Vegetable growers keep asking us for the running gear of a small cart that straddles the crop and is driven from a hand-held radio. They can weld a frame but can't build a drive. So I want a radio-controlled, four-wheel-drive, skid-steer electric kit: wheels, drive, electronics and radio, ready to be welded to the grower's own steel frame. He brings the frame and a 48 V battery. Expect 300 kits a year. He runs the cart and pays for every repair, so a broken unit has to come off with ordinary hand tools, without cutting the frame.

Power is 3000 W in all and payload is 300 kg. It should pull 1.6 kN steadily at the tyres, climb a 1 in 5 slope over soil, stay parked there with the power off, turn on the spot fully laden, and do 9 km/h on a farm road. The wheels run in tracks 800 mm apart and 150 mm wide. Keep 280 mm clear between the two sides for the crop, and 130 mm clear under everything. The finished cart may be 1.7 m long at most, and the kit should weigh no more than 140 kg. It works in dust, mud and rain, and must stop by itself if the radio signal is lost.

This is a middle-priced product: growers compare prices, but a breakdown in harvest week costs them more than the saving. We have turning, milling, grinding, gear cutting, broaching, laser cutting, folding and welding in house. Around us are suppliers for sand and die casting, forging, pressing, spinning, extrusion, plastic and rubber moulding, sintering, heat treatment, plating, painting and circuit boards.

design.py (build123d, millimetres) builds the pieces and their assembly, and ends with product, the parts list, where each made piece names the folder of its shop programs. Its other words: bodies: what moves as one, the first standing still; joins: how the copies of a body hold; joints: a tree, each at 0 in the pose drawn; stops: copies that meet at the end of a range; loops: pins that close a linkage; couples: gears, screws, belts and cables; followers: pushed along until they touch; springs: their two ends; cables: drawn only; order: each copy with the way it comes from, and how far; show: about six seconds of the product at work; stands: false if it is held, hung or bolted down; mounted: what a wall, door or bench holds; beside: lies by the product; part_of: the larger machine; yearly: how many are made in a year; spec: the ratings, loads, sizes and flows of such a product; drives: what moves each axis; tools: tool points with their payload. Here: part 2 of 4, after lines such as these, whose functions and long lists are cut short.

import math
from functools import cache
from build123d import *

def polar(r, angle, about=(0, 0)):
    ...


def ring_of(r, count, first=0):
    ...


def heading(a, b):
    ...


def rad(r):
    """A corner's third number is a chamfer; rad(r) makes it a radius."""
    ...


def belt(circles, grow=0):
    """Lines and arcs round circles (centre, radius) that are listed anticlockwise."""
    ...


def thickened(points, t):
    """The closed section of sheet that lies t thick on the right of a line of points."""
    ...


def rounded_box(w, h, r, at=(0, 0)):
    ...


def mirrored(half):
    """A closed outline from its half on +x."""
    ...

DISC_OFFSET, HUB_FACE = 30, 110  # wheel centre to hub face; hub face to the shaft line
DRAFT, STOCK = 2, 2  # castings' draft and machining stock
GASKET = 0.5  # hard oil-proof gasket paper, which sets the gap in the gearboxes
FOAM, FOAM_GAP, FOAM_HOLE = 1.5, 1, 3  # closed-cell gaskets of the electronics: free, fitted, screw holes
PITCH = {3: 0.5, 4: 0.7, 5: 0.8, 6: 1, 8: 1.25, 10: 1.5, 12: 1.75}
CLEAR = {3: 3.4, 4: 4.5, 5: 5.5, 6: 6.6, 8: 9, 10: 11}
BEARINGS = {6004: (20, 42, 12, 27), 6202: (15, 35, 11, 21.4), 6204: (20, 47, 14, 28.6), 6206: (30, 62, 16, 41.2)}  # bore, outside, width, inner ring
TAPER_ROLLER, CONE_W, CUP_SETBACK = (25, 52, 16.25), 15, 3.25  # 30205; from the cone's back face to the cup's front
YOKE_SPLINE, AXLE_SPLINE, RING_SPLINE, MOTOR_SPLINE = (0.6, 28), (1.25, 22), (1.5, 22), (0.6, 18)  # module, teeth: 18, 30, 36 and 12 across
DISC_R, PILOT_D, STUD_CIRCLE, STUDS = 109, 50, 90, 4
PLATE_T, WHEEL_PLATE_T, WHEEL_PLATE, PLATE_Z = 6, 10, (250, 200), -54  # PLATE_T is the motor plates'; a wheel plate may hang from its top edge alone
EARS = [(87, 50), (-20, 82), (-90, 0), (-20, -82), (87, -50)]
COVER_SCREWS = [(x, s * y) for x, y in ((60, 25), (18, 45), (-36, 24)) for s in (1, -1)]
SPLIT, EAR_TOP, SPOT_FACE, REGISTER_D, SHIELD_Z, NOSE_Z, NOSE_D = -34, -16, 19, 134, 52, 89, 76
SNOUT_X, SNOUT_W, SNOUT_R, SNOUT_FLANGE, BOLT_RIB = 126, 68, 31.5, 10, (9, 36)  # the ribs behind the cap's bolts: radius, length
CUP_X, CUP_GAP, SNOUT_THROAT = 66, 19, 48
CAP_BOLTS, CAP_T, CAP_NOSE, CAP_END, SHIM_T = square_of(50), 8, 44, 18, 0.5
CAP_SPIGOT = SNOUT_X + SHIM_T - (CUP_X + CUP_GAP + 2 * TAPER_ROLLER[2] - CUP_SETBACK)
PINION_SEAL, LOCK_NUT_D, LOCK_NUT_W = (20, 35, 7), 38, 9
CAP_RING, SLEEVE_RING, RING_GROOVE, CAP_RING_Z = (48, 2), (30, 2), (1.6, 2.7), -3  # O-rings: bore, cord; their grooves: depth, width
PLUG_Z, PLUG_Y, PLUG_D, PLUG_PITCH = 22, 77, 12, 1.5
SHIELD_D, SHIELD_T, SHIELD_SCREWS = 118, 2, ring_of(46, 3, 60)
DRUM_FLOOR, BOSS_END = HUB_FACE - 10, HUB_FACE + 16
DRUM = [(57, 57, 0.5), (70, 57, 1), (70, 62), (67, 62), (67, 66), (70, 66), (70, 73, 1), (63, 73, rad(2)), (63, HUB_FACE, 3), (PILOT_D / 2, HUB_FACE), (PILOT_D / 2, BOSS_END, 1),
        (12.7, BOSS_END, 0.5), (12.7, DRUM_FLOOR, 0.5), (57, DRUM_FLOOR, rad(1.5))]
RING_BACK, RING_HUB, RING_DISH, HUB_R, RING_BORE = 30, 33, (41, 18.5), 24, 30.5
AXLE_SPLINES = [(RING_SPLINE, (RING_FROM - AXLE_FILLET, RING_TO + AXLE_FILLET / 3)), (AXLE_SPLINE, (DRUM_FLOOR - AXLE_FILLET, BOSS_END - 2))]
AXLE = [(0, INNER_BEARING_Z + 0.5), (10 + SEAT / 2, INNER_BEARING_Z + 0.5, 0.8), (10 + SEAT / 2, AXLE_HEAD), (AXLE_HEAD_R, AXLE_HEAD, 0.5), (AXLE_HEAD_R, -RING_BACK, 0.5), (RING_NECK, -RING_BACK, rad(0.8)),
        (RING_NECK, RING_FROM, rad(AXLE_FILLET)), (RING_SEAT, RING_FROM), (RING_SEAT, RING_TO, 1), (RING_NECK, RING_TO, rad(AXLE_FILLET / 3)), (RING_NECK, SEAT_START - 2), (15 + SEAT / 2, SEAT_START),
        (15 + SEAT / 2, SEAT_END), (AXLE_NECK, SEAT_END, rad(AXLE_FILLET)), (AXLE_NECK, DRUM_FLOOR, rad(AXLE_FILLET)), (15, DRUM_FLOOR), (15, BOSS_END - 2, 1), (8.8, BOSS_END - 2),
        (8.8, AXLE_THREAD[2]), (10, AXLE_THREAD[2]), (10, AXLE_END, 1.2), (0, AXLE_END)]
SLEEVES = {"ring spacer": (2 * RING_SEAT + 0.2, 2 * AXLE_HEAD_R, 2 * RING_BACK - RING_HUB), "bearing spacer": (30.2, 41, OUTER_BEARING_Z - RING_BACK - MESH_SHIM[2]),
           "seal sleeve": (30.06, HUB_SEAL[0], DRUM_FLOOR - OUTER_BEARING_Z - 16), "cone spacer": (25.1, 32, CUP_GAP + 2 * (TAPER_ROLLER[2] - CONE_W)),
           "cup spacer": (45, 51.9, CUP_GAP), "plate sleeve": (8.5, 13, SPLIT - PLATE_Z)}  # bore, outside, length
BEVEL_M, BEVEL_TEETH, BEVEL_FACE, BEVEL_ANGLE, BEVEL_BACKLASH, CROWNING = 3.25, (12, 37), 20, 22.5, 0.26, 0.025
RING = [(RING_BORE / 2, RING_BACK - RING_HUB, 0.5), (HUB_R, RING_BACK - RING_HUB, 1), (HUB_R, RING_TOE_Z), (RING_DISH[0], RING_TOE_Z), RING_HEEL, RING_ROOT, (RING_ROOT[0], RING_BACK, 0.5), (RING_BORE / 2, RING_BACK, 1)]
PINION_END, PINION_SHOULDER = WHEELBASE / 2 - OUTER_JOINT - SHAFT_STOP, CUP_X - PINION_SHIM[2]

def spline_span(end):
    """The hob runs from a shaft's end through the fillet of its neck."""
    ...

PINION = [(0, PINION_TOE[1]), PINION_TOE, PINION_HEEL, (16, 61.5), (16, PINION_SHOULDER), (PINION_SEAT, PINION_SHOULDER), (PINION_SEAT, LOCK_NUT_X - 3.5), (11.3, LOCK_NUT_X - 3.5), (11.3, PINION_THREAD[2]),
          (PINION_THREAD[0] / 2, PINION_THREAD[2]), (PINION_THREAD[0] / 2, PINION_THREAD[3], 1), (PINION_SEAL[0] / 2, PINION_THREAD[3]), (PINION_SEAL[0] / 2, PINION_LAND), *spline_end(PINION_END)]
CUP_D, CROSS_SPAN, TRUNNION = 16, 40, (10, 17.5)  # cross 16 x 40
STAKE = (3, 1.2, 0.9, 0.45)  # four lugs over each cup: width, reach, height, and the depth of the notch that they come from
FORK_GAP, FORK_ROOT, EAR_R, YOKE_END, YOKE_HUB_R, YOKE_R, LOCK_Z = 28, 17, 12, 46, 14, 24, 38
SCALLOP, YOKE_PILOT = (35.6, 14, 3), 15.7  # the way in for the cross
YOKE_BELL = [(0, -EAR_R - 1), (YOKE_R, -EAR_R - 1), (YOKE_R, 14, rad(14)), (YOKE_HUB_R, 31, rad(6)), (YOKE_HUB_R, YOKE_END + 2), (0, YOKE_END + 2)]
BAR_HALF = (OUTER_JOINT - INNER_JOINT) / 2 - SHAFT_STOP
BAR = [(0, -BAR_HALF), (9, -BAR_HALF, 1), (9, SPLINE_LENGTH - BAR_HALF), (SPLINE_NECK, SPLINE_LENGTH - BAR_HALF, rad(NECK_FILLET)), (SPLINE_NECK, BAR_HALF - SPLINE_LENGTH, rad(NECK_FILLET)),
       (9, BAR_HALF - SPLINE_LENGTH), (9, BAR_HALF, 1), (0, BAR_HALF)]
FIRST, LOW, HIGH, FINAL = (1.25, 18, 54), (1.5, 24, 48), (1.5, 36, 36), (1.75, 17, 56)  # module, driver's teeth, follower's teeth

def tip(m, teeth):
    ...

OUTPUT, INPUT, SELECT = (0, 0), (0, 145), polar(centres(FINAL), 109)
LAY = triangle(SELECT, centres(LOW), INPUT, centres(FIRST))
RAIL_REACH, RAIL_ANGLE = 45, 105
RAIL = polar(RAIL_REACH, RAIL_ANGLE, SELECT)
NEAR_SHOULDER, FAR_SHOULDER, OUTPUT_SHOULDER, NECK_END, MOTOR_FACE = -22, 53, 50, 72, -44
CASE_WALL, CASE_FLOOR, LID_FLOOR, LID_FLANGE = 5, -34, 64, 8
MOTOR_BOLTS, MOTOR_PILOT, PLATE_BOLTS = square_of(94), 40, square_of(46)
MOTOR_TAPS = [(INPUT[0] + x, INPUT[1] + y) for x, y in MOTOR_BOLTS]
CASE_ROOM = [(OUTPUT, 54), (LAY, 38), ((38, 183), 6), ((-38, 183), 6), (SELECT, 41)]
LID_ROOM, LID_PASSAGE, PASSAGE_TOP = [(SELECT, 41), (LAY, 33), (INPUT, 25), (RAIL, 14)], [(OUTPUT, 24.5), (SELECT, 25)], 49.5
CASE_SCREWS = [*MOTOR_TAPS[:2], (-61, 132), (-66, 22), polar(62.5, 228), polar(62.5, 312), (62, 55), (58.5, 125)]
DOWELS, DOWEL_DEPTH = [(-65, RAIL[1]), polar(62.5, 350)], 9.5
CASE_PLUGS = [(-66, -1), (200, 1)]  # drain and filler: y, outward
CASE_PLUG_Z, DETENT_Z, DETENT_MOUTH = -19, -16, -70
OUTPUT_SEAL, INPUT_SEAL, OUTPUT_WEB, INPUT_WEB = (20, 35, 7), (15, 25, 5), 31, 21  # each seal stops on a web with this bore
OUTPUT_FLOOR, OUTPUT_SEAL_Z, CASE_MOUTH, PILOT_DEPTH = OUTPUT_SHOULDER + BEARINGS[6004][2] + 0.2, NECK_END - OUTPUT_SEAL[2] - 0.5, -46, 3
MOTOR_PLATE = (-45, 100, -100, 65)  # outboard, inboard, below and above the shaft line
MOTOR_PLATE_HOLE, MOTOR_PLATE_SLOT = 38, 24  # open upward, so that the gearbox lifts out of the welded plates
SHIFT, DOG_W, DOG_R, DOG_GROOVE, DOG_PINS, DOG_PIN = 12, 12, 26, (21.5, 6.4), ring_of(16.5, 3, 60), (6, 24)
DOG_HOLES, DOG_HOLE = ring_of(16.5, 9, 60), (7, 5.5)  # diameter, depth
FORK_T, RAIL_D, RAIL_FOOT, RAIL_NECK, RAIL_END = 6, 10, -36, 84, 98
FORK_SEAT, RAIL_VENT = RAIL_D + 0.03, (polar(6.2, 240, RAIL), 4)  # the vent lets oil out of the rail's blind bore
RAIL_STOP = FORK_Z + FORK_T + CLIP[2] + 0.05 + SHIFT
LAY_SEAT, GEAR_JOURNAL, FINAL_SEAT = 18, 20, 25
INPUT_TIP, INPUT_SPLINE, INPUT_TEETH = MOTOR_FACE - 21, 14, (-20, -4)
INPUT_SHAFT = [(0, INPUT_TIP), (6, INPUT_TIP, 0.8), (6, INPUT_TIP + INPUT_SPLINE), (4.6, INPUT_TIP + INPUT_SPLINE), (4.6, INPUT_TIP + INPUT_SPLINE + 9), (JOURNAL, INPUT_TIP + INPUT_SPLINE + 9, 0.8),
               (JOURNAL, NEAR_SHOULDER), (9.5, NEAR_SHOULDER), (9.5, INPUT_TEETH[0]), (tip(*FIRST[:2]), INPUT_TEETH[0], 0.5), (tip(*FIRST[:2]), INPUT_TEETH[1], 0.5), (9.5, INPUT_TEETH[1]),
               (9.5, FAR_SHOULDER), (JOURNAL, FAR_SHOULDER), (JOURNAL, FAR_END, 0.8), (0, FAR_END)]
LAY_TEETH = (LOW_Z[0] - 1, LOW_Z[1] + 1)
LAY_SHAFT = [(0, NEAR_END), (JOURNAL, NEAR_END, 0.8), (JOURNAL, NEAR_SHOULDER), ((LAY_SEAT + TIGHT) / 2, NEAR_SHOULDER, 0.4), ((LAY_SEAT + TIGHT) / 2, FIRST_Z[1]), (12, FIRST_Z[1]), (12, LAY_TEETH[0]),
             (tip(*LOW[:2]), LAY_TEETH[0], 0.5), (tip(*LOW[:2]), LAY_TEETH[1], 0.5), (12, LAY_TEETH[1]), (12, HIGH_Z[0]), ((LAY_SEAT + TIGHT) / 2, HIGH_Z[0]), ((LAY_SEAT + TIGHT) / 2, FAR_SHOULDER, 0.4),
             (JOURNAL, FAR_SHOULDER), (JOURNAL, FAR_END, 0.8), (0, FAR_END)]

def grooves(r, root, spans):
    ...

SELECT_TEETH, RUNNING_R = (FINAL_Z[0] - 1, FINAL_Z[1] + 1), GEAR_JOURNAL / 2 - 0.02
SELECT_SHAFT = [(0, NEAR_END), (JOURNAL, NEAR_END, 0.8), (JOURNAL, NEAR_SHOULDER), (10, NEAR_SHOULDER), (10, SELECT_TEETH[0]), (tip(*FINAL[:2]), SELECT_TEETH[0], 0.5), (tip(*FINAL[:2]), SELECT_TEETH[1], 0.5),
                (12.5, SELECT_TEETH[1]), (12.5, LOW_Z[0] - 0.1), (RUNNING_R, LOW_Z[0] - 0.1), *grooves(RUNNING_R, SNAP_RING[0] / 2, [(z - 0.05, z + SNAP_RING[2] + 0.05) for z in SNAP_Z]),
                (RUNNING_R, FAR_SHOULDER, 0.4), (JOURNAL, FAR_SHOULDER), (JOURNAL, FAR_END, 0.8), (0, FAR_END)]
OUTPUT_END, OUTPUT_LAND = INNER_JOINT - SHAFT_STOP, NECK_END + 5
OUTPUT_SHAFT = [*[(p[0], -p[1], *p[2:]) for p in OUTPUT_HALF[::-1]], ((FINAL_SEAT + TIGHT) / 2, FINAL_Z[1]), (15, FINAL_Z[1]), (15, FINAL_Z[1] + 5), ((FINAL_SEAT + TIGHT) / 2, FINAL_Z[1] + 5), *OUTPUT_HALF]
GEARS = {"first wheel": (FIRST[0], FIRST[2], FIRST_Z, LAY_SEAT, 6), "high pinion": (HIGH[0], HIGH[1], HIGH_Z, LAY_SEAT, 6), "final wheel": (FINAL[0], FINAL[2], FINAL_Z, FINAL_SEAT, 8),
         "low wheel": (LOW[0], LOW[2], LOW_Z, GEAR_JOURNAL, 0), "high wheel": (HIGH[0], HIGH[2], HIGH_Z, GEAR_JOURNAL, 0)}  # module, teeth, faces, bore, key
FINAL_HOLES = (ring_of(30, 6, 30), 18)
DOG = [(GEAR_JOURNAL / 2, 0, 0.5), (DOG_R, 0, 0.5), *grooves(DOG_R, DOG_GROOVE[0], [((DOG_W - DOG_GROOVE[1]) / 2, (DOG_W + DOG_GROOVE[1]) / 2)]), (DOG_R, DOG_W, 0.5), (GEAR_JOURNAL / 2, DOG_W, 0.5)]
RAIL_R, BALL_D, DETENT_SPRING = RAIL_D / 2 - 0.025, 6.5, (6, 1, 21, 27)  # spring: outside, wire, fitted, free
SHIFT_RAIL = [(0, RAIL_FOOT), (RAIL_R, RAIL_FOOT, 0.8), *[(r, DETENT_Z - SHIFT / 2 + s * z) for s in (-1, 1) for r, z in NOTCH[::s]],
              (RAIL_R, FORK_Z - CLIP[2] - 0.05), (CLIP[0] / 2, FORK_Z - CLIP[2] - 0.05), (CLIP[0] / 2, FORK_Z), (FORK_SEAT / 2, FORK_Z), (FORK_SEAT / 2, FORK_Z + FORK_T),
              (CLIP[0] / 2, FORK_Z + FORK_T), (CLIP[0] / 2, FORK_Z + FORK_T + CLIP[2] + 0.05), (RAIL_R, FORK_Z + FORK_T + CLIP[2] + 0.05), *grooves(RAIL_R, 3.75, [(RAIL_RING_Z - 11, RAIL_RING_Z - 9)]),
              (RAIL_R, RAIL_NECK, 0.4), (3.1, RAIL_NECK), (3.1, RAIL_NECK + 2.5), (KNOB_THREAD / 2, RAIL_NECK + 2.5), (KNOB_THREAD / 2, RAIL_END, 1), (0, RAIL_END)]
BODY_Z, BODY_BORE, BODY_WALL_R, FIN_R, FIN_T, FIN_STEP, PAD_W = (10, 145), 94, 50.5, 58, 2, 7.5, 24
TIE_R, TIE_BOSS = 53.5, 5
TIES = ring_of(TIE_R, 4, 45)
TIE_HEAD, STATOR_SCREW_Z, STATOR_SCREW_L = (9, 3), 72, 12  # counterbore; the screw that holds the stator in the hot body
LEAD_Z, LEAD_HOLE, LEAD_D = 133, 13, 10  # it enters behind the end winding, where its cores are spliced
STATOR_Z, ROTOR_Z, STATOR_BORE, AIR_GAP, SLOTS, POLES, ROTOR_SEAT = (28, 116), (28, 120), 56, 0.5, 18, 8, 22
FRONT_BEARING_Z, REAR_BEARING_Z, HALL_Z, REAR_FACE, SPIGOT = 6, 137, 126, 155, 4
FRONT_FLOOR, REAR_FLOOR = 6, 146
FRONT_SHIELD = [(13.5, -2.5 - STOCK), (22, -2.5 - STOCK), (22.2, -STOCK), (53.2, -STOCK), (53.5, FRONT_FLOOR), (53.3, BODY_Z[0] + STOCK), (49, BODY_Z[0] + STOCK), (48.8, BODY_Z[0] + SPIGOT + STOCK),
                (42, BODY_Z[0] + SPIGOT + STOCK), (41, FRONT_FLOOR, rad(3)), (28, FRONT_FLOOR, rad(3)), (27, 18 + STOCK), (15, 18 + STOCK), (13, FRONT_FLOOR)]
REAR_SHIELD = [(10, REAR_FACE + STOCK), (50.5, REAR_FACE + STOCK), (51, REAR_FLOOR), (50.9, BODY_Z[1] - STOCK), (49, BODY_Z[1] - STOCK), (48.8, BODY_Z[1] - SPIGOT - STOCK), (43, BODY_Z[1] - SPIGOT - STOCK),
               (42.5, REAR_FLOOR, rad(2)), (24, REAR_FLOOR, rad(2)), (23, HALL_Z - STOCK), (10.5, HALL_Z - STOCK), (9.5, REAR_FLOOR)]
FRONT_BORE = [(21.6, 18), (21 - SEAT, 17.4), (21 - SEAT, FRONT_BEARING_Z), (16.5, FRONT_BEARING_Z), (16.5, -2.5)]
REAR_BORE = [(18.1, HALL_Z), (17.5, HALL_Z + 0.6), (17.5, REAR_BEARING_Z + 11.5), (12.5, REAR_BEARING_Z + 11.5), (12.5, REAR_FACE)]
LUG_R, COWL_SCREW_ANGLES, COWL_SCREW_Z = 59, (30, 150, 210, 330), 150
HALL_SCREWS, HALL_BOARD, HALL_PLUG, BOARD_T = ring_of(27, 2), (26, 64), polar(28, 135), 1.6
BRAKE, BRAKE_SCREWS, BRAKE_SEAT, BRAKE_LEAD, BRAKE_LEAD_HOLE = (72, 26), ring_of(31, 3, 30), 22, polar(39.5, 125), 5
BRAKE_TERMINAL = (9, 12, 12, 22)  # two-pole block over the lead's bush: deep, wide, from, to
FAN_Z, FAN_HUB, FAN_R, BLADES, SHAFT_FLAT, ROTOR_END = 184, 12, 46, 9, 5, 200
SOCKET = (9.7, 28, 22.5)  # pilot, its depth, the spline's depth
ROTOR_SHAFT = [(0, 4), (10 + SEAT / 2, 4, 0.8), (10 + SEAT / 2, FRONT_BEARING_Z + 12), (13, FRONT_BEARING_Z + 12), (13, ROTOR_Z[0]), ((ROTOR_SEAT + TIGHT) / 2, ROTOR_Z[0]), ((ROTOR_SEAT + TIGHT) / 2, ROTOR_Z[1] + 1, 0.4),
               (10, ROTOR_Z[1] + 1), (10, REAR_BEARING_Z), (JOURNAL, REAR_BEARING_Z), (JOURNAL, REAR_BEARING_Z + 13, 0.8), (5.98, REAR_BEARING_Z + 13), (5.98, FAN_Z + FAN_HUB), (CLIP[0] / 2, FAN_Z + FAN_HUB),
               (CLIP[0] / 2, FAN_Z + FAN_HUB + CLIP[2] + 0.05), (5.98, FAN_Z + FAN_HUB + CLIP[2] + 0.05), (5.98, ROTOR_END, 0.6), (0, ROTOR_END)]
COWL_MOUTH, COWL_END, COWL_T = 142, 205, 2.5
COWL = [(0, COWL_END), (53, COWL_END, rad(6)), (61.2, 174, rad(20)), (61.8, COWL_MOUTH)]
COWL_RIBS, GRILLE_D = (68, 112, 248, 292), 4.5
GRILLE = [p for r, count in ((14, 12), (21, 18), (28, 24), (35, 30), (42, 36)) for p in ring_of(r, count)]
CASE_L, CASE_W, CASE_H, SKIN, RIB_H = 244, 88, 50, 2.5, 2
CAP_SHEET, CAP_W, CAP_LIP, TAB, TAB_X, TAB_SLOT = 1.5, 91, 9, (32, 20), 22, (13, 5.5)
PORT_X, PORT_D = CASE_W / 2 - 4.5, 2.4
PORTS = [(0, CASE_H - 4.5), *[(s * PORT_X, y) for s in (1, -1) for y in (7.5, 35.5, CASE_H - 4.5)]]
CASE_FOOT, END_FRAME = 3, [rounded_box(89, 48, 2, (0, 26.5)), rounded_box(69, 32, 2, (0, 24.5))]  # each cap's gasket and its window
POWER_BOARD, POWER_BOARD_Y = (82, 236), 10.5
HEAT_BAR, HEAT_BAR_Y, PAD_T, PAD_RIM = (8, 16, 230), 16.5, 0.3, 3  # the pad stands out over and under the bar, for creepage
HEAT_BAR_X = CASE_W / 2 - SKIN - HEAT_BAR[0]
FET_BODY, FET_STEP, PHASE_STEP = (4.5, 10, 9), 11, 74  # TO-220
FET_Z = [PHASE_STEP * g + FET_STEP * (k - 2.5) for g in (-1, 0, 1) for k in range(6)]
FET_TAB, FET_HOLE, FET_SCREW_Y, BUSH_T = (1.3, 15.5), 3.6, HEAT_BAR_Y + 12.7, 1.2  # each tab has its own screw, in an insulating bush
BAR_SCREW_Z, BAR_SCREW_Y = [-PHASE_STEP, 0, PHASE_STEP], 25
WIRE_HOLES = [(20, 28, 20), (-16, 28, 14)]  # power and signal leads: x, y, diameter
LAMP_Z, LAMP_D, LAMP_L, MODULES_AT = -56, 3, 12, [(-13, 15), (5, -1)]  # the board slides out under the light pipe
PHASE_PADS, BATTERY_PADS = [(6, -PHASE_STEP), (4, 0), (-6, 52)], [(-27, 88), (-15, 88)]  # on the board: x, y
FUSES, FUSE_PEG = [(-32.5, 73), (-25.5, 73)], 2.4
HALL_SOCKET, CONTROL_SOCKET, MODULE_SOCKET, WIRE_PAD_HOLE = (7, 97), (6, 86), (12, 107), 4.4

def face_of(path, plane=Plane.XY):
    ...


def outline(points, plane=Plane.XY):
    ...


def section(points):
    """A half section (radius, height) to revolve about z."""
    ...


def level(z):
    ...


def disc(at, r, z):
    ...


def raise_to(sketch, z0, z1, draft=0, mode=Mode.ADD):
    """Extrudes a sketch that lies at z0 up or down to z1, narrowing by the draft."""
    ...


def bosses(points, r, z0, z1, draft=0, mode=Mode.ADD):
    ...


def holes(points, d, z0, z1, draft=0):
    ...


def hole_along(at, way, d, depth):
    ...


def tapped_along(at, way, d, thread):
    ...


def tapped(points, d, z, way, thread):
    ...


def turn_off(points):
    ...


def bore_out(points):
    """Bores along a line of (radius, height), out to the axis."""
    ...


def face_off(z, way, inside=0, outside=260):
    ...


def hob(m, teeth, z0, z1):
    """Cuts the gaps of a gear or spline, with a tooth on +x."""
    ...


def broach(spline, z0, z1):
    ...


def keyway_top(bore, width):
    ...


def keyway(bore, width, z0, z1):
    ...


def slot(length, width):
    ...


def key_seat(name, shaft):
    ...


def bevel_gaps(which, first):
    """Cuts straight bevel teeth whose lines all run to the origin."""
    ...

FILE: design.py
def make_wheel_plate():
    with BuildPart() as plate:
        with BuildSketch():
            RectangleRounded(*WHEEL_PLATE, 2)
            with Locations(*EARS, *COVER_SCREWS):
                Circle(CLEAR[8] / 2, mode=Mode.SUBTRACT)
        extrude(amount=WHEEL_PLATE_T)
    return plate.part


def make_dust_shield():
    with BuildPart() as shield:
        with BuildSketch():
            Circle(SHIELD_D / 2)
            Circle(NOSE_D / 2 + 0.5, mode=Mode.SUBTRACT)
            with Locations(*SHIELD_SCREWS):
                Circle(CLEAR[5] / 2, mode=Mode.SUBTRACT)
        extrude(amount=SHIELD_T)
    return shield.part


def make_cap_shim():
    with BuildPart() as shim:
        with BuildSketch():
            RectangleRounded(SNOUT_W - 1, SNOUT_W - 1, 8.5)
            Circle(TAPER_ROLLER[1] / 2 + 0.25, mode=Mode.SUBTRACT)
            with Locations(*CAP_BOLTS):
                Circle(CLEAR[8] / 2, mode=Mode.SUBTRACT)
        extrude(amount=SHIM_T)
    return shim.part


CAP_R, CAP_SEAT, CAP_WEB, CAGE_ROOM = TAPER_ROLLER[1] / 2 - 0.02, CAP_END - 1 - PINION_SEAL[2], (14.5, 3), 4
CAP = [(SNOUT_THROAT / 2, -CAP_SPIGOT), (CAP_R, -CAP_SPIGOT, 0.5), *grooves(CAP_R, TAPER_ROLLER[1] / 2 - RING_GROOVE[0], [(CAP_RING_Z - RING_GROOVE[1] / 2, CAP_RING_Z + RING_GROOVE[1] / 2)]), (CAP_R, 0),
       (44.5, 0), (44.5, CAP_T), (CAP_NOSE / 2, CAP_T, rad(1.5)), (CAP_NOSE / 2, CAP_END, 1), (PINION_SEAL[1] / 2, CAP_END, 0.5), (PINION_SEAL[1] / 2, CAP_SEAT), (CAP_WEB[0], CAP_SEAT), CAP_WEB,
       (LOCK_NUT_D / 2 + 1, CAP_WEB[1]), (LOCK_NUT_D / 2 + 1, CAGE_ROOM - CAP_SPIGOT), (SNOUT_THROAT / 2, CAGE_ROOM - CAP_SPIGOT)]


def make_pinion_cap():
    with BuildPart() as cap:
        revolve(section(CAP), Axis.Z)
        raise_to(outline(rounded_box(SNOUT_W, SNOUT_W, 9), level(-CAP_SPIGOT)), -CAP_SPIGOT, CAP_END, mode=Mode.INTERSECT)
        holes(CAP_BOLTS, CLEAR[8], 0, CAP_T)
    return cap.part


def make_hub_drum():
    with BuildPart() as drum:
        revolve(section(DRUM), Axis.Z)
        broach(AXLE_SPLINE, DRUM_FLOOR, BOSS_END)
        holes(ring_of(STUD_CIRCLE / 2, STUDS), 10, DRUM_FLOOR, HUB_FACE)
    return drum.part


def make_axle():
    with BuildPart() as axle:
        revolve(section(AXLE), Axis.Z)
        for spline, span in AXLE_SPLINES:
            hob(*spline, *span)
    return axle.part


def sleeve_section(name):
    bore, outside, length = SLEEVES[name]
    if name != "seal sleeve":
        return [(bore / 2, 0, 0.3), (outside / 2, 0, 0.3), (outside / 2, length, 0.3), (bore / 2, length, 0.3)]
    recess = SLEEVE_RING[0] / 2 + RING_GROOVE[0]
    return [(recess, 0, 0.4), (outside / 2, 0, 1), (outside / 2, length, 1), (bore / 2, length, 0.3), (bore / 2, RING_GROOVE[1]), (recess, RING_GROOVE[1])]


def make_sleeve(name):
    with BuildPart() as sleeve:
        revolve(section(sleeve_section(name)), Axis.Z)
    return sleeve.part


def make_ring_spacer():
    return make_sleeve("ring spacer")


def make_bearing_spacer():
    return make_sleeve("bearing spacer")


def make_seal_sleeve():
    return make_sleeve("seal sleeve")


def make_cone_spacer():
    return make_sleeve("cone spacer")


def make_cup_spacer():
    return make_sleeve("cup spacer")


def make_plate_sleeve():
    return make_sleeve("plate sleeve")


def make_ring_gear():
    with BuildPart() as gear:
        revolve(section(RING), Axis.Z)
        turn_off([(HUB_R, 0), (RING_DISH[0], 0), (*RING_DISH, rad(1)), (HUB_R, RING_DISH[1], rad(1))])
        bevel_gaps(1, 0)
        broach(RING_SPLINE, RING_BACK - RING_HUB, RING_BACK)
    return gear.part


def make_bevel_pinion():
    with BuildPart() as pinion:
        revolve(section(PINION), Axis.Z)
        bevel_gaps(0, 180 / BEVEL_TEETH[0])
        hob(*YOKE_SPLINE, *spline_span(PINION_END))
    return pinion.part


# ================================================================ cardan shaft
@cache
def yoke_forging():
    """Parted on the plane through both ears."""
    side = [((YOKE_HUB_R + 1, 31), (YOKE_HUB_R + 1, YOKE_END - 1.4)), ((YOKE_HUB_R + 1, YOKE_END - 1.4), (0, YOKE_END)), ((0, YOKE_END), (-YOKE_HUB_R - 1, YOKE_END - 1.4)),
            ((-YOKE_HUB_R - 1, YOKE_END - 1.4), (-YOKE_HUB_R - 1, 31)), ((-YOKE_HUB_R - 1, 31), (-EAR_R, 0)), ((-EAR_R, 0), (0, -EAR_R), (EAR_R, 0)), ((EAR_R, 0), (YOKE_HUB_R + 1, 31))]
    with BuildPart() as yoke:
        revolve(section(YOKE_BELL), Axis.Z)
        extrude(face_of(side, Plane.YZ), YOKE_R + 1, both=True, mode=Mode.INTERSECT)
        throat = outline(mirrored([(FORK_GAP / 2 - 3, -EAR_R - 6), (FORK_GAP / 2 - 3, FORK_ROOT - 3, rad(6))]), Plane.XZ)
        for side_of in (throat, -throat):
            extrude(side_of, YOKE_HUB_R + 2, taper=-7, mode=Mode.SUBTRACT)
    return yoke.part


def yoke_blank():
    with BuildPart() as yoke:
        add(yoke_forging())
        raise_to(outline(rounded_box(FORK_GAP, 60, 0), level(FORK_ROOT)), FORK_ROOT, -EAR_R - 1, mode=Mode.SUBTRACT)
        raise_to(outline(rounded_box(*SCALLOP), level(0)), 0, -EAR_R - 1, mode=Mode.SUBTRACT)
        hole_along((-YOKE_R, 0, 0), (1, 0, 0), CUP_D, 2 * YOKE_R)
        broach(YOKE_SPLINE, FORK_ROOT, YOKE_END + 1)
        hole_along((0, 0, LOCK_Z), (1, 0, 0), 5, YOKE_R)
    return yoke.part


def make_yoke():
    """As staked: metal from the mouth of each bore is pushed down over its cup."""
    width, reach, high, notch = STAKE
    r, cup = CUP_D / 2, CROSS_SPAN / 2

    def eight(x0, x1, r0, r1):
        return [Solid.make_box(x1 - x0, r1 - r0, width, Plane((x0, r0, -width / 2))).rotate(Axis.X, a).rotate(Axis.Z, ear) for a in (45, 135, 225, 315) for ear in (0, 180)]

    with BuildPart() as yoke:
        add(yoke_blank())
        add(eight(cup, cup + high, r - reach, r + notch))
        add(eight(cup + high, YOKE_R + 1, r - reach, r + notch), mode=Mode.SUBTRACT)
    return yoke.part


def make_cardan_bar():
    with BuildPart() as bar:
        revolve(section(BAR), Axis.Z)
        for end in (-BAR_HALF, BAR_HALF):
            hob(*YOKE_SPLINE, *spline_span(end))
    return bar.part


def make_cross():
    r, end = TRUNNION[0] / 2 - 0.01, TRUNNION[1]
    arm = mirrored([(end, 0), (end, r, 0.6), (10.8, r), (10.8, 6.3)])
    with BuildPart() as cross:
        revolve(outline(arm), Axis.X)
        revolve(outline([(p[1], p[0], *p[2:]) for p in arm]), Axis.Y)
        Cylinder(9.5, 13.4)
    return cross.part


def make_needle_cup():
    r, floor = TRUNNION[0] / 2 + 0.01, TRUNNION[1] + 0.03
    with BuildPart() as cup:
        revolve(section([(0, floor), (r, floor), (r, 11), (CUP_D / 2 + 0.015, 11, 0.5), (CUP_D / 2 + 0.015, CROSS_SPAN / 2, 0.4), (0, CROSS_SPAN / 2)]), Axis.Z)
    return cup.part


# ================================================================ two-speed gearbox
LOBE_R = 7.5


def lobe(at, r=LOBE_R):
    """A bolt lobe, blended into the wall."""
    return belt([(at, r), (polar(8, heading(at, (0, min(max(at[1], 0), INPUT[1]))), at), LOBE_R + 2.5)])


@cache
def case_casting():
    top, under = STOCK - GASKET, CASE_FLOOR - CASE_WALL
    with BuildPart() as case:
        raise_to(face_of(belt(CASE_ROOM, CASE_WALL + 0.5), level(top)), top, under, 1.5)
        for p in [*CASE_SCREWS[2:], DOWELS[1]]:
            raise_to(face_of(lobe(p), level(top)), top, -24, DRAFT)
        raise_to(face_of(lobe(DOWELS[0]), level(top)), top, -30, DRAFT)
        for p in MOTOR_TAPS[:2]:
            raise_to(face_of(lobe(p, LOBE_R + 1), level(top)), top, MOTOR_FACE - STOCK, DRAFT)
        for y, out in CASE_PLUGS:
            raise_to(outline(rounded_box(26, 20, 4, (0, y - 10 * out)), level(top)), top, -32, 1.5)
        raise_to(face_of(belt(CASE_ROOM), level(top)), top, CASE_FLOOR, 1.5, Mode.SUBTRACT)
        bosses([OUTPUT], 29.5, under + 1, -NECK_END - STOCK, DRAFT)
        bosses(PLATE_BOLTS, 9, under + 1, -NECK_END - STOCK, DRAFT)
        bosses([INPUT], 27, under + 1, MOTOR_FACE - STOCK, DRAFT)
        bosses(MOTOR_TAPS[2:], 7, under + 1, MOTOR_FACE - STOCK, DRAFT)
        bosses([SELECT, LAY, INPUT], 23.5, CASE_FLOOR - 1, NEAR_SHOULDER - 1, DRAFT)
        bosses(MOTOR_TAPS[2:], 7, CASE_FLOOR - 1, -25, DRAFT)
        raise_to(face_of(belt([(RAIL, 9.5), ((-50, RAIL[1]), 9.5)]), level(CASE_FLOOR - 1)), CASE_FLOOR - 1, -4, DRAFT)
        holes([SELECT, LAY, INPUT], 31, NEAR_SHOULDER, NEAR_SHOULDER - 10, DRAFT)
        bore_out([(24, CASE_FLOOR + 1), (23.5, CASE_MOUTH, rad(1.5)), (13.5, CASE_MOUTH), (12.5, -NECK_END - STOCK)])
    return case.part


def bearing_pockets(points, mouth, shoulder, way):
    """6202 seats with a lead-in, and a relief under the inner ring."""
    floor = shoulder + way * 11.2
    for p in points:
        shape = section([(0, mouth - way), (18.1, mouth - way), (18.1, mouth), (17.5, mouth + 0.6 * way), (17.5, floor), (13, floor), (13, floor + way), (0, floor + way)])
        add(Solid.revolve(shape, 360, Axis.Z).translate((*p, 0)), mode=Mode.SUBTRACT)


def output_bore(way, mouth):
    """The bearing's seat from inside and the seal's from outside, each with a lead-in, and a web between them."""
    r, seal, mouth = BEARINGS[6004][1] / 2, OUTPUT_SEAL[1] / 2, abs(mouth)
    steps = [(r + 0.6, mouth - 1), (r + 0.6, mouth), (r, mouth + 0.6), (r, OUTPUT_FLOOR), (OUTPUT_WEB / 2, OUTPUT_FLOOR), (OUTPUT_WEB / 2, OUTPUT_SEAL_Z), (seal, OUTPUT_SEAL_Z), (seal, NECK_END - 0.5), (seal + 0.5, NECK_END)]
    bore_out([(radius, way * z) for radius, z in steps])
    face_off(way * NECK_END, way)
    tapped(PLATE_BOLTS, 8, way * NECK_END, -way, 14)


def stepped_hole(at, points):
    add(Solid.revolve(section([(0, points[0][1]), *points, (0, points[-1][1])]), 360, Axis.Z).translate((*at, 0)), mode=Mode.SUBTRACT)


def make_gear_case():
    seal, pilot = INPUT_SEAL[1] / 2, MOTOR_FACE + PILOT_DEPTH
    with BuildPart() as case:
        add(case_casting())
        face_off(-GASKET, 1)
        raise_to(outline(rounded_box(140, 140, 0, INPUT), level(MOTOR_FACE)), MOTOR_FACE, MOTOR_FACE - 5, mode=Mode.SUBTRACT)
        bearing_pockets([SELECT, LAY, INPUT], NEAR_SHOULDER - 1, NEAR_SHOULDER, -1)
        holes([INPUT], INPUT_WEB, NEAR_SHOULDER, MOTOR_FACE)
        stepped_hole(INPUT, [(MOTOR_PILOT / 2, MOTOR_FACE), (MOTOR_PILOT / 2, pilot), (seal + 0.5, pilot), (seal, pilot + 0.5), (seal, pilot + INPUT_SEAL[2])])
        output_bore(-1, CASE_MOUTH)
        holes([RAIL], RAIL_D, 0, RAIL_FOOT)
        holes([RAIL_VENT[0]], RAIL_VENT[1], 0, RAIL_FOOT + 2)
        holes(DOWELS, 6, 0, -DOWEL_DEPTH)
        holes(DOWELS, 5.8, 0, -DOWEL_DEPTH - 0.6)
        tapped(CASE_SCREWS, 6, -GASKET, -1, 13.5)
        tapped(MOTOR_TAPS, 6, MOTOR_FACE, 1, 12)
        hole_along((RAIL[0], RAIL[1], DETENT_Z), (-1, 0, 0), 8 - PITCH[8], 45)
        hole_along((DETENT_MOUTH + 13, RAIL[1], DETENT_Z), (-1, 0, 0), 8, 20)
        for y, out in CASE_PLUGS:
            hole_along((0, y + out, CASE_PLUG_Z), (0, -out, 0), PLUG_D, 17)
    return case.part


@cache
def lid_casting():
    with BuildPart() as lid:
        raise_to(face_of(belt(CASE_ROOM, CASE_WALL + 0.5), level(-STOCK)), -STOCK, LID_FLANGE - 1.5, 1.5)
        for p in [*CASE_SCREWS, *DOWELS]:
            raise_to(face_of(lobe(p), level(-STOCK)), -STOCK, LID_FLANGE + 1.5, DRAFT)
        raise_to(face_of(belt(LID_ROOM, CASE_WALL), level(-STOCK)), -STOCK, LID_FLOOR + CASE_WALL, 1.5)
        raise_to(face_of(belt(LID_PASSAGE, CASE_WALL), level(-STOCK)), -STOCK, PASSAGE_TOP + CASE_WALL, 1.5)
        bosses([OUTPUT], 30.5, -STOCK, NECK_END + STOCK, 1.5)
        bosses(PLATE_BOLTS, 10, -STOCK, NECK_END + STOCK, 1.5)
        raise_to(face_of(belt(LID_ROOM), level(-STOCK)), -STOCK, LID_FLOOR, 1.5, Mode.SUBTRACT)
        raise_to(face_of(belt(LID_PASSAGE), level(-STOCK)), -STOCK, PASSAGE_TOP, 1.5, Mode.SUBTRACT)
        bosses([OUTPUT], 28, LID_FLOOR + 1, PASSAGE_TOP, 1.5)
        bosses(PLATE_BOLTS[1:2], 8, LID_FLOOR + 1, PASSAGE_TOP, DRAFT)
        bosses([SELECT, LAY, INPUT], 23.5, LID_FLOOR + 1, FAR_SHOULDER + 1, DRAFT)
        bosses([RAIL], 10, LID_FLOOR + 1, RAIL_STOP - STOCK, DRAFT)
        holes([SELECT, LAY, INPUT], 31, FAR_SHOULDER, FAR_SHOULDER + 10, DRAFT)
        holes([OUTPUT], 27, 46, NECK_END + STOCK, DRAFT)
    return lid.part


def make_gear_cover():
    with BuildPart() as lid:
        add(lid_casting())
        face_off(0, -1)
        bearing_pockets([SELECT, LAY, INPUT], FAR_SHOULDER + 1, FAR_SHOULDER, 1)
        output_bore(1, PASSAGE_TOP)
        holes([RAIL], 20, RAIL_STOP - 5, RAIL_STOP)
        stepped_hole(RAIL, [(RAIL_D / 2 + 0.8, RAIL_STOP), (RAIL_D / 2, RAIL_STOP + 0.8), (RAIL_D / 2, NECK_END)])
        holes(DOWELS, 6.05, 0, LID_FLANGE + 2)
        holes(CASE_SCREWS, CLEAR[6], 0, LID_FLANGE)
        holes(CASE_SCREWS, 12, LID_FLANGE, LID_FLANGE + 2)
    return lid.part


def make_case_gasket():
    with BuildPart() as gasket:
        extrude(face_of(belt(CASE_ROOM, CASE_WALL)), GASKET, dir=(0, 0, 1))
        bosses([*CASE_SCREWS, *DOWELS], LOBE_R - 0.5, 0, GASKET)
        extrude(face_of(belt(CASE_ROOM)), GASKET, dir=(0, 0, 1), mode=Mode.SUBTRACT)
        holes([*CASE_SCREWS, *DOWELS], CLEAR[6], 0, GASKET)
    return gasket.part


def make_motor_plate():
    x0, x1, y0, y1 = MOTOR_PLATE
    with BuildPart() as plate:
        with BuildSketch():
            with Locations(((x0 + x1) / 2, (y0 + y1) / 2)):
                RectangleRounded(x1 - x0, y1 - y0, 2)
            Circle(MOTOR_PLATE_HOLE / 2, mode=Mode.SUBTRACT)
            Rectangle(MOTOR_PLATE_SLOT, y1 + 1, align=(Align.CENTER, Align.MIN), mode=Mode.SUBTRACT)
            with Locations(*PLATE_BOLTS):
                Circle(CLEAR[8] / 2, mode=Mode.SUBTRACT)
        extrude(amount=PLATE_T)
    return plate.part


def make_input_shaft():
    with BuildPart() as shaft:
        revolve(section(INPUT_SHAFT), Axis.Z)
        hob(*FIRST[:2], *INPUT_TEETH)
        hob(*MOTOR_SPLINE, INPUT_TIP, INPUT_TIP + INPUT_SPLINE)
    return shaft.part


def make_lay_shaft():
    with BuildPart() as shaft:
        revolve(section(LAY_SHAFT), Axis.Z)
        hob(*LOW[:2], *LAY_TEETH)
        key_seat("first", LAY_SEAT)
        key_seat("high", LAY_SEAT)
    return shaft.part


def make_selector_shaft():
    with BuildPart() as shaft:
        revolve(section(SELECT_SHAFT), Axis.Z)
        hob(*FINAL[:2], *SELECT_TEETH)
        key_seat("dog", GEAR_JOURNAL)
    return shaft.part


def make_output_shaft():
    with BuildPart() as shaft:
        revolve(section(OUTPUT_SHAFT), Axis.Z)
        for end in (-OUTPUT_END, OUTPUT_END):
            hob(*YOKE_SPLINE, *spline_span(end))
        key_seat("final", FINAL_SEAT)
    return shaft.part


def gear_section(name):
    m, teeth, (z0, z1), bore, _ = GEARS[name]
    return [(bore / 2, z0, 0.5), (tip(m, teeth), z0, 0.5), (tip(m, teeth), z1, 0.5), (bore / 2, z1, 0.5)]


def make_gear(name):
    m, teeth, (z0, z1), bore, key = GEARS[name]
    with BuildPart() as gear:
        revolve(section(gear_section(name)), Axis.Z)
        hob(m, teeth, z0, z1)
        if key:
            keyway(bore, key, z0, z1)
        else:
            holes(DOG_HOLES, DOG_HOLE[0], *((z1, z1 - DOG_HOLE[1]) if name == "low wheel" else (z0, z0 + DOG_HOLE[1])))
        if name == "final wheel":
            holes(*FINAL_HOLES, z0, z1)
    return gear.part


def make_first_wheel():
    return make_gear("first wheel")


def make_high_pinion():
    return make_gear("high pinion")


def make_final_wheel():
    return make_gear("final wheel")


def make_low_wheel():
    return make_gear("low wheel")


def make_high_wheel():
    return make_gear("high wheel")


DOG_KEYWAY, DOG_PIN_HOLE = 6.1, 5.98


def make_dog_ring():
    with BuildPart() as dog:
        revolve(section(DOG), Axis.Z)
        raise_to(outline(rounded_box(2 * keyway_top(GEAR_JOURNAL, 6) - 8, DOG_KEYWAY, 0, (4, 0))), 0, DOG_W, mode=Mode.SUBTRACT)
        holes(DOG_PINS, DOG_PIN_HOLE, 0, DOG_W)
    return dog.part


def make_shift_fork():
    with BuildPart() as fork:
        extrude(face_of(belt([((0, 0), 29), ((RAIL_REACH, 0), 10.5)])), FORK_T, dir=(0, 0, 1))
        extrude(face_of(belt([((0, 0), DOG_GROOVE[0] + 0.5), ((-40, 0), DOG_GROOVE[0] + 0.5)])), FORK_T, dir=(0, 0, 1), mode=Mode.SUBTRACT)
        extrude(outline(rounded_box(40, 80, 0, (-26, 0))), FORK_T, dir=(0, 0, 1), mode=Mode.SUBTRACT)
        holes([(RAIL_REACH, 0)], RAIL_D, 0, FORK_T)
    return fork.part


def make_shift_rail():
    with BuildPart() as rail:
        revolve(section(SHIFT_RAIL), Axis.Z)
    return rail.part

def make_detent_spring():
    outside, wire, fitted, _ = DETENT_SPRING
    with BuildPart() as spring:
        bosses([(0, 0)], outside / 2, 0, fitted)
        holes([(0, 0)], outside - 2 * wire, 0, fitted)
    return spring.part


# ================================================================ motor
def motor_section():
    """The extrusion's outside: four tie bosses, a flat pad above and below, fins between."""
    def rib(angle, half, top, corner):
        foot = math.sqrt(BODY_WALL_R**2 - half**2)
        return [(*polar(math.hypot(r, s), angle + math.degrees(math.atan2(s, r))), *c) for r, s, *c in ((foot, -half), (top, -half, rad(corner)), (top, half, rad(corner)), (foot, half))]
    ribs = {a: (TIE_BOSS, TIE_R + TIE_BOSS, TIE_BOSS - 0.5) for a in (45, 135, 225, 315)} | {a: (PAD_W / 2, FIN_R - 2, 1) for a in (90, 270)}
    for middle in (0, 180):
        ribs |= {(middle + FIN_STEP * (k - 4.5)) % 360: (FIN_T / 2, FIN_R, 0.8) for k in range(10)}
        ribs |= {middle + 90 + s * (19.5 + FIN_STEP * k): (FIN_T / 2, FIN_R, 0.8) for s in (1, -1) for k in range(3)}
    return [p for a in sorted(ribs) for p in rib(a, *ribs[a])]


def make_motor_body():
    with BuildPart() as body:
        raise_to(outline(motor_section(), level(BODY_Z[0])), *BODY_Z)
        bore_out([(BODY_BORE / 2 + 0.5, BODY_Z[0]), (BODY_BORE / 2, BODY_Z[0] + 0.5), (BODY_BORE / 2, BODY_Z[1] - 0.5), (BODY_BORE / 2 + 0.5, BODY_Z[1])])
        holes(TIES, CLEAR[5], *BODY_Z)
        hole_along((0, FIN_R, LEAD_Z), (0, -1, 0), LEAD_HOLE, 14)
        hole_along((0, -FIN_R, STATOR_SCREW_Z), (0, 1, 0), 5, 14)
    return body.part


SHIELD_SPIGOT = BODY_BORE / 2 - 0.02


@cache
def front_casting():
    with BuildPart() as shield:
        revolve(section(FRONT_SHIELD), Axis.Z)
        for p in MOTOR_BOLTS:
            for end in (BODY_Z[0] + STOCK, -STOCK):
                raise_to(face_of(belt([(p, 7.5), (polar(53, heading((0, 0), p)), 10)]), level(FRONT_FLOOR)), FRONT_FLOOR, end, DRAFT)
    return shield.part


def make_front_shield():
    with BuildPart() as shield:
        add(front_casting())
        pilot, top = MOTOR_PILOT / 2 - 0.02, BODY_Z[0] + SPIGOT
        turn_off([(0, -2.5), (pilot, -2.5, 0.5), (pilot, 0), (90, 0), (90, -10), (0, -10)])
        turn_off([(0, 18), (35, 18), (35, top), (SHIELD_SPIGOT, top, 0.5), (SHIELD_SPIGOT, BODY_Z[0]), (90, BODY_Z[0]), (90, 30), (0, 30)])
        bore_out(FRONT_BORE)
        holes(TIES, 5, 0, BODY_Z[0])
        holes(MOTOR_BOLTS, CLEAR[6], 0, BODY_Z[0])
    return shield.part


@cache
def rear_casting():
    with BuildPart() as shield:
        revolve(section(REAR_SHIELD), Axis.Z)
        for tie, angle in zip(TIES, COWL_SCREW_ANGLES):
            for end in (BODY_Z[1] - STOCK, REAR_FACE + STOCK):
                raise_to(face_of(belt([(tie, 7.8), (polar(TIE_R + 0.5, angle), 7.8)]), level(REAR_FLOOR)), REAR_FLOOR, end, DRAFT)
        for p in HALL_SCREWS:
            raise_to(face_of(belt([(p, 5), ((p[0] * 0.8, 0), 6)]), level(REAR_FLOOR + 1)), REAR_FLOOR + 1, HALL_Z - STOCK, DRAFT)
    return shield.part


def make_rear_shield():
    with BuildPart() as shield:
        add(rear_casting())
        face_off(REAR_FACE, 1)
        top = BODY_Z[1] - SPIGOT
        turn_off([(0, HALL_Z), (37, HALL_Z), (37, top), (SHIELD_SPIGOT, top, 0.5), (SHIELD_SPIGOT, BODY_Z[1]), (LUG_R, BODY_Z[1]), (LUG_R, REAR_FACE), (90, REAR_FACE), (90, 120), (0, 120)])
        bore_out(REAR_BORE)
        holes(TIES, CLEAR[5], BODY_Z[1], REAR_FACE)
        holes(TIES, TIE_HEAD[0], REAR_FACE - TIE_HEAD[1], REAR_FACE)
        holes(BRAKE_SCREWS, 4, top, REAR_FACE)
        holes([BRAKE_LEAD], BRAKE_LEAD_HOLE, top, REAR_FACE)
        tapped(HALL_SCREWS, 3, HALL_Z, 1, 8)
        for angle in COWL_SCREW_ANGLES:
            tapped_along((*polar(LUG_R, angle), COWL_SCREW_Z), (*polar(-1, angle), 0), 4, 9)
    return shield.part


def make_rotor_shaft():
    mouth = ROTOR_SHAFT[0][1]
    with BuildPart() as shaft:
        revolve(section(ROTOR_SHAFT), Axis.Z)
        bore_out([(SOCKET[0] / 2 + 1, mouth), (SOCKET[0] / 2, mouth + 1), (SOCKET[0] / 2, SOCKET[1])])
        broach(MOTOR_SPLINE, mouth, SOCKET[2])
        raise_to(outline(rounded_box(4, 14, 0, (SHAFT_FLAT + 2, 0)), level(REAR_FACE)), REAR_FACE, ROTOR_END, mode=Mode.SUBTRACT)
    return shaft.part


def flatted_bore(r, flat, z):
    wide = math.sqrt(r * r - flat * flat)
    return face_of([((flat, wide), (-r, 0), (flat, -wide)), ((flat, -wide), (flat, wide))], level(z))


def make_fan():
    with BuildPart() as fan:
        revolve(section([(0, 0), (FAN_R - 8, 0), (FAN_R - 8.05, 2), (9, 2, rad(1)), (8.7, FAN_HUB), (0, FAN_HUB)]), Axis.Z)
        for k in range(BLADES):
            raise_to(face_of(belt([(polar(17, 360 * k / BLADES), 0.95), (polar(FAN_R - 1, 360 * k / BLADES), 0.95)])), 0, FAN_HUB + 1, 1)
        raise_to(flatted_bore(6.12, SHAFT_FLAT + 0.14, FAN_HUB), FAN_HUB, 0, 0.55, Mode.SUBTRACT)
    return fan.part


COWL_ROOM = [(0, COWL_MOUTH), (LUG_R + 0.3, COWL_MOUTH), (LUG_R - 0.3, 173.7, rad(17.5)), (51.1, COWL_END - COWL_T, rad(3.5)), (0, COWL_END - COWL_T)]


@cache
def cowl_moulding():
    with BuildPart() as cowl:
        revolve(section([*COWL, (0, COWL_MOUTH)]), Axis.Z)
        for angle in COWL_RIBS:
            raise_to(disc(polar(60, angle), 3.6, COWL_MOUTH), COWL_MOUTH, COWL_MOUTH + 24, 2.5)
        turn_off(COWL_ROOM)
        holes(GRILLE, GRILLE_D, COWL_END - COWL_T - 0.5, COWL_END)
    return cowl.part


def make_fan_cowl():
    with BuildPart() as cowl:
        add(cowl_moulding())
        for angle in COWL_SCREW_ANGLES:
            hole_along((*polar(LUG_R + 5, angle), COWL_SCREW_Z), (*polar(-1, angle), 0), CLEAR[4], 8)
    return cowl.part


def make_hall_board():
    with BuildPart() as board:
        with BuildSketch():
            Circle(HALL_BOARD[1] / 2)
            Circle(HALL_BOARD[0] / 2, mode=Mode.SUBTRACT)
            with Locations(*HALL_SCREWS):
                Circle(1.6, mode=Mode.SUBTRACT)
        extrude(amount=BOARD_T)
    return board.part


def stator_slot(k, shrink=0):
    return [polar(r, 360 * k / SLOTS + a * (1 - shrink)) for r, a in ((30.5 + shrink, -4), (41 - shrink, -5.6), (41 - shrink, 5.6), (30.5 + shrink, 4))]


def make_stator_core():
    """Laminations with 18 half-closed slots, shrunk into the body."""
    with BuildPart() as core:
        revolve(section([(STATOR_BORE / 2, STATOR_Z[0]), (BODY_BORE / 2 + 0.04, STATOR_Z[0], 0.6), (BODY_BORE / 2 + 0.04, STATOR_Z[1], 0.6), (STATOR_BORE / 2, STATOR_Z[1])]), Axis.Z)
        for k in range(SLOTS):
            mouth = [polar(r, 360 * k / SLOTS + a) for r, a in ((29.5, 1.8), (27, 1.8), (27, -1.8), (29.5, -1.8))]
            raise_to(outline([*stator_slot(k), *mouth], level(STATOR_Z[0])), *STATOR_Z, mode=Mode.SUBTRACT)
        hole_along((0, 2 - FIN_R, STATOR_SCREW_Z), (0, 1, 0), 5.2, STATOR_SCREW_L)
    return core.part


def make_stator_winding():
    with BuildPart() as winding:
        for z, way in zip(STATOR_Z, (-1, 1)):
            revolve(section([(30, z), (43, z, rad(2)), (43, z + 12 * way, rad(4)), (33, z + 12 * way, rad(2)), (33, z + 5 * way), (30, z + 3 * way)]), Axis.Z)
        for k in range(SLOTS):
            raise_to(outline(stator_slot(k, 0.05), level(STATOR_Z[0])), *STATOR_Z)
    return winding.part


def make_rotor():
    """A laminated core with windows, under eight rows of tile magnets."""
    r = STATOR_BORE / 2 - AIR_GAP
    with BuildPart() as rotor:
        bosses([(0, 0)], r, *ROTOR_Z)
        holes([(0, 0)], ROTOR_SEAT, *ROTOR_Z)
        for k in range(POLES):
            a = 360 * k / POLES
            raise_to(outline([polar(r - 3, a - 3), polar(r + 1, a - 3), polar(r + 1, a + 3), polar(r - 3, a + 3)], level(ROTOR_Z[0])), *ROTOR_Z, mode=Mode.SUBTRACT)
            raise_to(outline([polar(15, a + 13), polar(20, a + 10), polar(20, a + 35), polar(15, a + 32)], level(ROTOR_Z[0])), *ROTOR_Z, mode=Mode.SUBTRACT)
    return rotor.part


def make_brake_body():
    r, high = BRAKE[0] / 2, BRAKE[1]
    with BuildPart() as brake:
        revolve(section([(11, 0), (r, 0), (r, 2), (27, 2), (27, 7), (r, 7), (r, high, 1), (11, high), (11, 6.8), (26.5, 6.8), (26.5, 2.2), (11, 2.2)]), Axis.Z)
        bosses(BRAKE_SCREWS, 3.5, 2, 7)
        holes(BRAKE_SCREWS, CLEAR[4], 0, high)
        holes(BRAKE_SCREWS, 7.5, BRAKE_SEAT, high)
        deep, wide, foot, top = BRAKE_TERMINAL
        raise_to(outline(rounded_box(deep, wide, 1, (math.hypot(*BRAKE_LEAD), 0)), level(foot)).rotate(Axis.Z, heading((0, 0), BRAKE_LEAD)), foot, top)
    return brake.part


def make_brake_disc():
    with BuildPart() as brake:
        revolve(section([(0, 0.5), (10, 0.5), (10, 2.5), (26, 2.5), (26, 6.5), (10, 6.5), (10, FAN_Z - REAR_FACE), (0, FAN_Z - REAR_FACE)]), Axis.Z)
        raise_to(flatted_bore(6, SHAFT_FLAT + 0.02, 0), 0, FAN_Z - REAR_FACE, mode=Mode.SUBTRACT)
    return brake.part


# ================================================================ controller
RIB_X = (9.5, 16, 22.5, 29, 35.5, 42)


def controller_outside():
    w = CASE_W / 2
    top = [p for x in RIB_X[::-1] for p in ((x + 1.6, CASE_H), (x + 1, CASE_H + RIB_H, rad(0.6)), (x - 1, CASE_H + RIB_H, rad(0.6)), (x - 1.6, CASE_H))]
    side = [p for y in (9, 15, 34, 40, 46) for p in ((w, y - 1.2), (w + 1.5, y - 0.8), (w + 1.5, y + 0.8), (w, y + 1.2))]
    return mirrored([(w, CASE_FOOT, rad(2)), *side, (w, CASE_H), *top, (5.4, CASE_H), (4.8, CASE_H + RIB_H, rad(0.6))])


def controller_inside():
    """The room, with a board slot each side and the bosses of the screw ports."""
    w, low, high = CASE_W / 2 - SKIN, CASE_FOOT + SKIN, CASE_H - SKIN
    lip = POWER_BOARD_Y + BOARD_T + 0.2
    return mirrored([(PORT_X - 3, low), (PORT_X - 3, POWER_BOARD_Y, rad(1)), (w, POWER_BOARD_Y), (w, lip), (w - 2, lip), (w - 2, lip + 1.8), (w, lip + 1.8), (w, 32.7), (PORT_X - 3, 32.7, rad(1)),
                     (PORT_X - 3, 38.4, rad(1)), (w, 38.4), (w, 42.6), (PORT_X - 3, 42.6, rad(1)), (PORT_X - 3, high), (3, high), (3, 42.6, rad(1))])


def port_mouth(x, y):
    """Each screw port is open to the inside."""
    return rounded_box(3.4, 1.3, 0, (x - math.copysign(1.7, x), y)) if x else rounded_box(1.3, 3.4, 0, (x, y - 1.7))


@cache
def controller_profile():
    with BuildSketch() as profile:
        add(outline(controller_outside()))
        add(outline(controller_inside()), mode=Mode.SUBTRACT)
        with Locations(*PORTS):
            Circle(PORT_D / 2, mode=Mode.SUBTRACT)
        for port in PORTS:
            add(outline(port_mouth(*port)), mode=Mode.SUBTRACT)
    return profile.sketch.face()


def make_controller_case():
    with BuildPart() as case:
        extrude(controller_profile(), CASE_L / 2, both=True)
        for z in BAR_SCREW_Z:
            hole_along((CASE_W / 2 + 1, BAR_SCREW_Y, z), (-1, 0, 0), CLEAR[4], SKIN + 2)
        hole_along((0, CASE_H + RIB_H, LAMP_Z), (0, -1, 0), LAMP_D, 12)
    return case.part


CAP_BEND, CAP_TOP = CAP_SHEET, CASE_H + RIB_H + 0.8  # inner radius; the lip's underside
CAP_LOW, TAB_SLOT_Z = CAP_BEND + CAP_SHEET, 13


def make_cap(wires):
    """The plate lies on the case's end; its lip reaches over the case, and its two feet away from it."""
    t = CAP_SHEET
    with BuildPart() as cap:
        plate = thickened([(CAP_TOP, -CAP_LIP), (CAP_TOP, 0, rad(CAP_BEND)), (CAP_LOW, 0)], t)
        extrude(outline(plate, Plane.YZ), CAP_W / 2, both=True)
        for side in (1, -1):
            foot = thickened([(t, t + TAB[1]), (t, t, rad(CAP_BEND)), (CAP_LOW + 1, t)], t)
            extrude(outline(foot, Plane.YZ.offset(side * TAB_X)), TAB[0] / 2, both=True)
            floor = Plane((side * TAB_X, -1, t + TAB_SLOT_Z), x_dir=(1, 0, 0), z_dir=(0, 1, 0))
            extrude(face_of(slot(*TAB_SLOT), floor), t + 2, dir=(0, 1, 0), mode=Mode.SUBTRACT)
        fillet(cap.edges().filter_by(Axis.Y).group_by(Axis.Z)[-1], 4)
        holes(PORTS, 3.2, 0, t)
        for x, y, d in WIRE_HOLES if wires else []:
            holes([(x, y)], d, 0, t)
    return cap.part


def make_blind_cap():
    return make_cap(False)


def make_wire_cap():
    return make_cap(True)


def make_foam_frame(outside, window, screws):
    with BuildPart() as gasket:
        with BuildSketch():
            add(outline(outside))
            add(outline(window), mode=Mode.SUBTRACT)
            with Locations(*screws):
                Circle(FOAM_HOLE / 2, mode=Mode.SUBTRACT)
        extrude(amount=FOAM)
    return gasket.part


def make_end_gasket():
    return make_foam_frame(*END_FRAME, PORTS)


def make_heat_bar():
    w, h, length = HEAT_BAR
    with BuildPart() as bar:
        extrude(outline(rounded_box(w, h, 0, (HEAT_BAR_X + w / 2, HEAT_BAR_Y + h / 2))), length / 2, both=True)
        for d, y, row in ((3, FET_SCREW_Y, FET_Z), (4, BAR_SCREW_Y, BAR_SCREW_Z)):
            for z in row:
                hole_along((HEAT_BAR_X, y, z), (1, 0, 0), d, w)
    return bar.part


def make_thermal_pad():
    with BuildPart() as pad:
        extrude(outline(rounded_box(PAD_T, HEAT_BAR[1] + 2 * PAD_RIM, 0, (HEAT_BAR_X - PAD_T / 2, HEAT_BAR_Y + HEAT_BAR[1] / 2))), HEAT_BAR[2] / 2, both=True)
        for z in FET_Z:
            hole_along((HEAT_BAR_X, FET_SCREW_Y, z), (-1, 0, 0), FET_HOLE, 1)
    return pad.part


FET_LEG_X, LEG_STEP, LEG_HOLE = HEAT_BAR_X - PAD_T - 2.6, 2.54, 1.1


def make_mosfet():
    """TO-220, standing on the board with its tab toward the heat bar."""
    back, foot = HEAT_BAR_X - PAD_T, POWER_BOARD_Y + BOARD_T
    side = [(back - x, HEAT_BAR_Y + y) for x, y in ((0, 0), (0, FET_TAB[1]), FET_TAB, (FET_TAB[0], FET_BODY[2]), (FET_BODY[0], FET_BODY[2]), (FET_BODY[0], 0))]
    with BuildPart() as fet:
        extrude(outline(side), FET_BODY[1] / 2, both=True)
        hole_along((back, FET_SCREW_Y, 0), (-1, 0, 0), FET_HOLE, FET_TAB[0])
        for k in (-1, 0, 1):
            extrude(outline(rounded_box(0.6, HEAT_BAR_Y - foot, 0, (FET_LEG_X, (HEAT_BAR_Y + foot) / 2)), level(LEG_STEP * k)), 0.7, both=True)
            add(Solid.make_cylinder(LEG_HOLE / 2 - 0.05, BOARD_T + 1.5, Plane((FET_LEG_X, foot, LEG_STEP * k), z_dir=(0, -1, 0))))
    return fet.part


def make_power_board():
    with BuildPart() as board:
        with BuildSketch():
            RectangleRounded(*POWER_BOARD, 2)
            with Locations(*PHASE_PADS, *BATTERY_PADS):
                Circle(WIRE_PAD_HOLE / 2, mode=Mode.SUBTRACT)
            with Locations(*FUSES):
                Circle(FUSE_PEG / 2, mode=Mode.SUBTRACT)
            with Locations(*[(FET_LEG_X, y + LEG_STEP * k) for y in FET_Z for k in (-1, 0, 1)]):
                Circle(LEG_HOLE / 2, mode=Mode.SUBTRACT)
        extrude(amount=BOARD_T)
    return board.part


# ================================================================ radio
LID_PILOT, BOSS_R, BOSS_CORE = 2.3, 3.2, (4.6, 0, 26)  # the bosses are cored out from below: diameter, from, to


def toward_wall(x, y, by):
    return x + math.copysign(by, x) * bool(x), y + math.copysign(by, y)
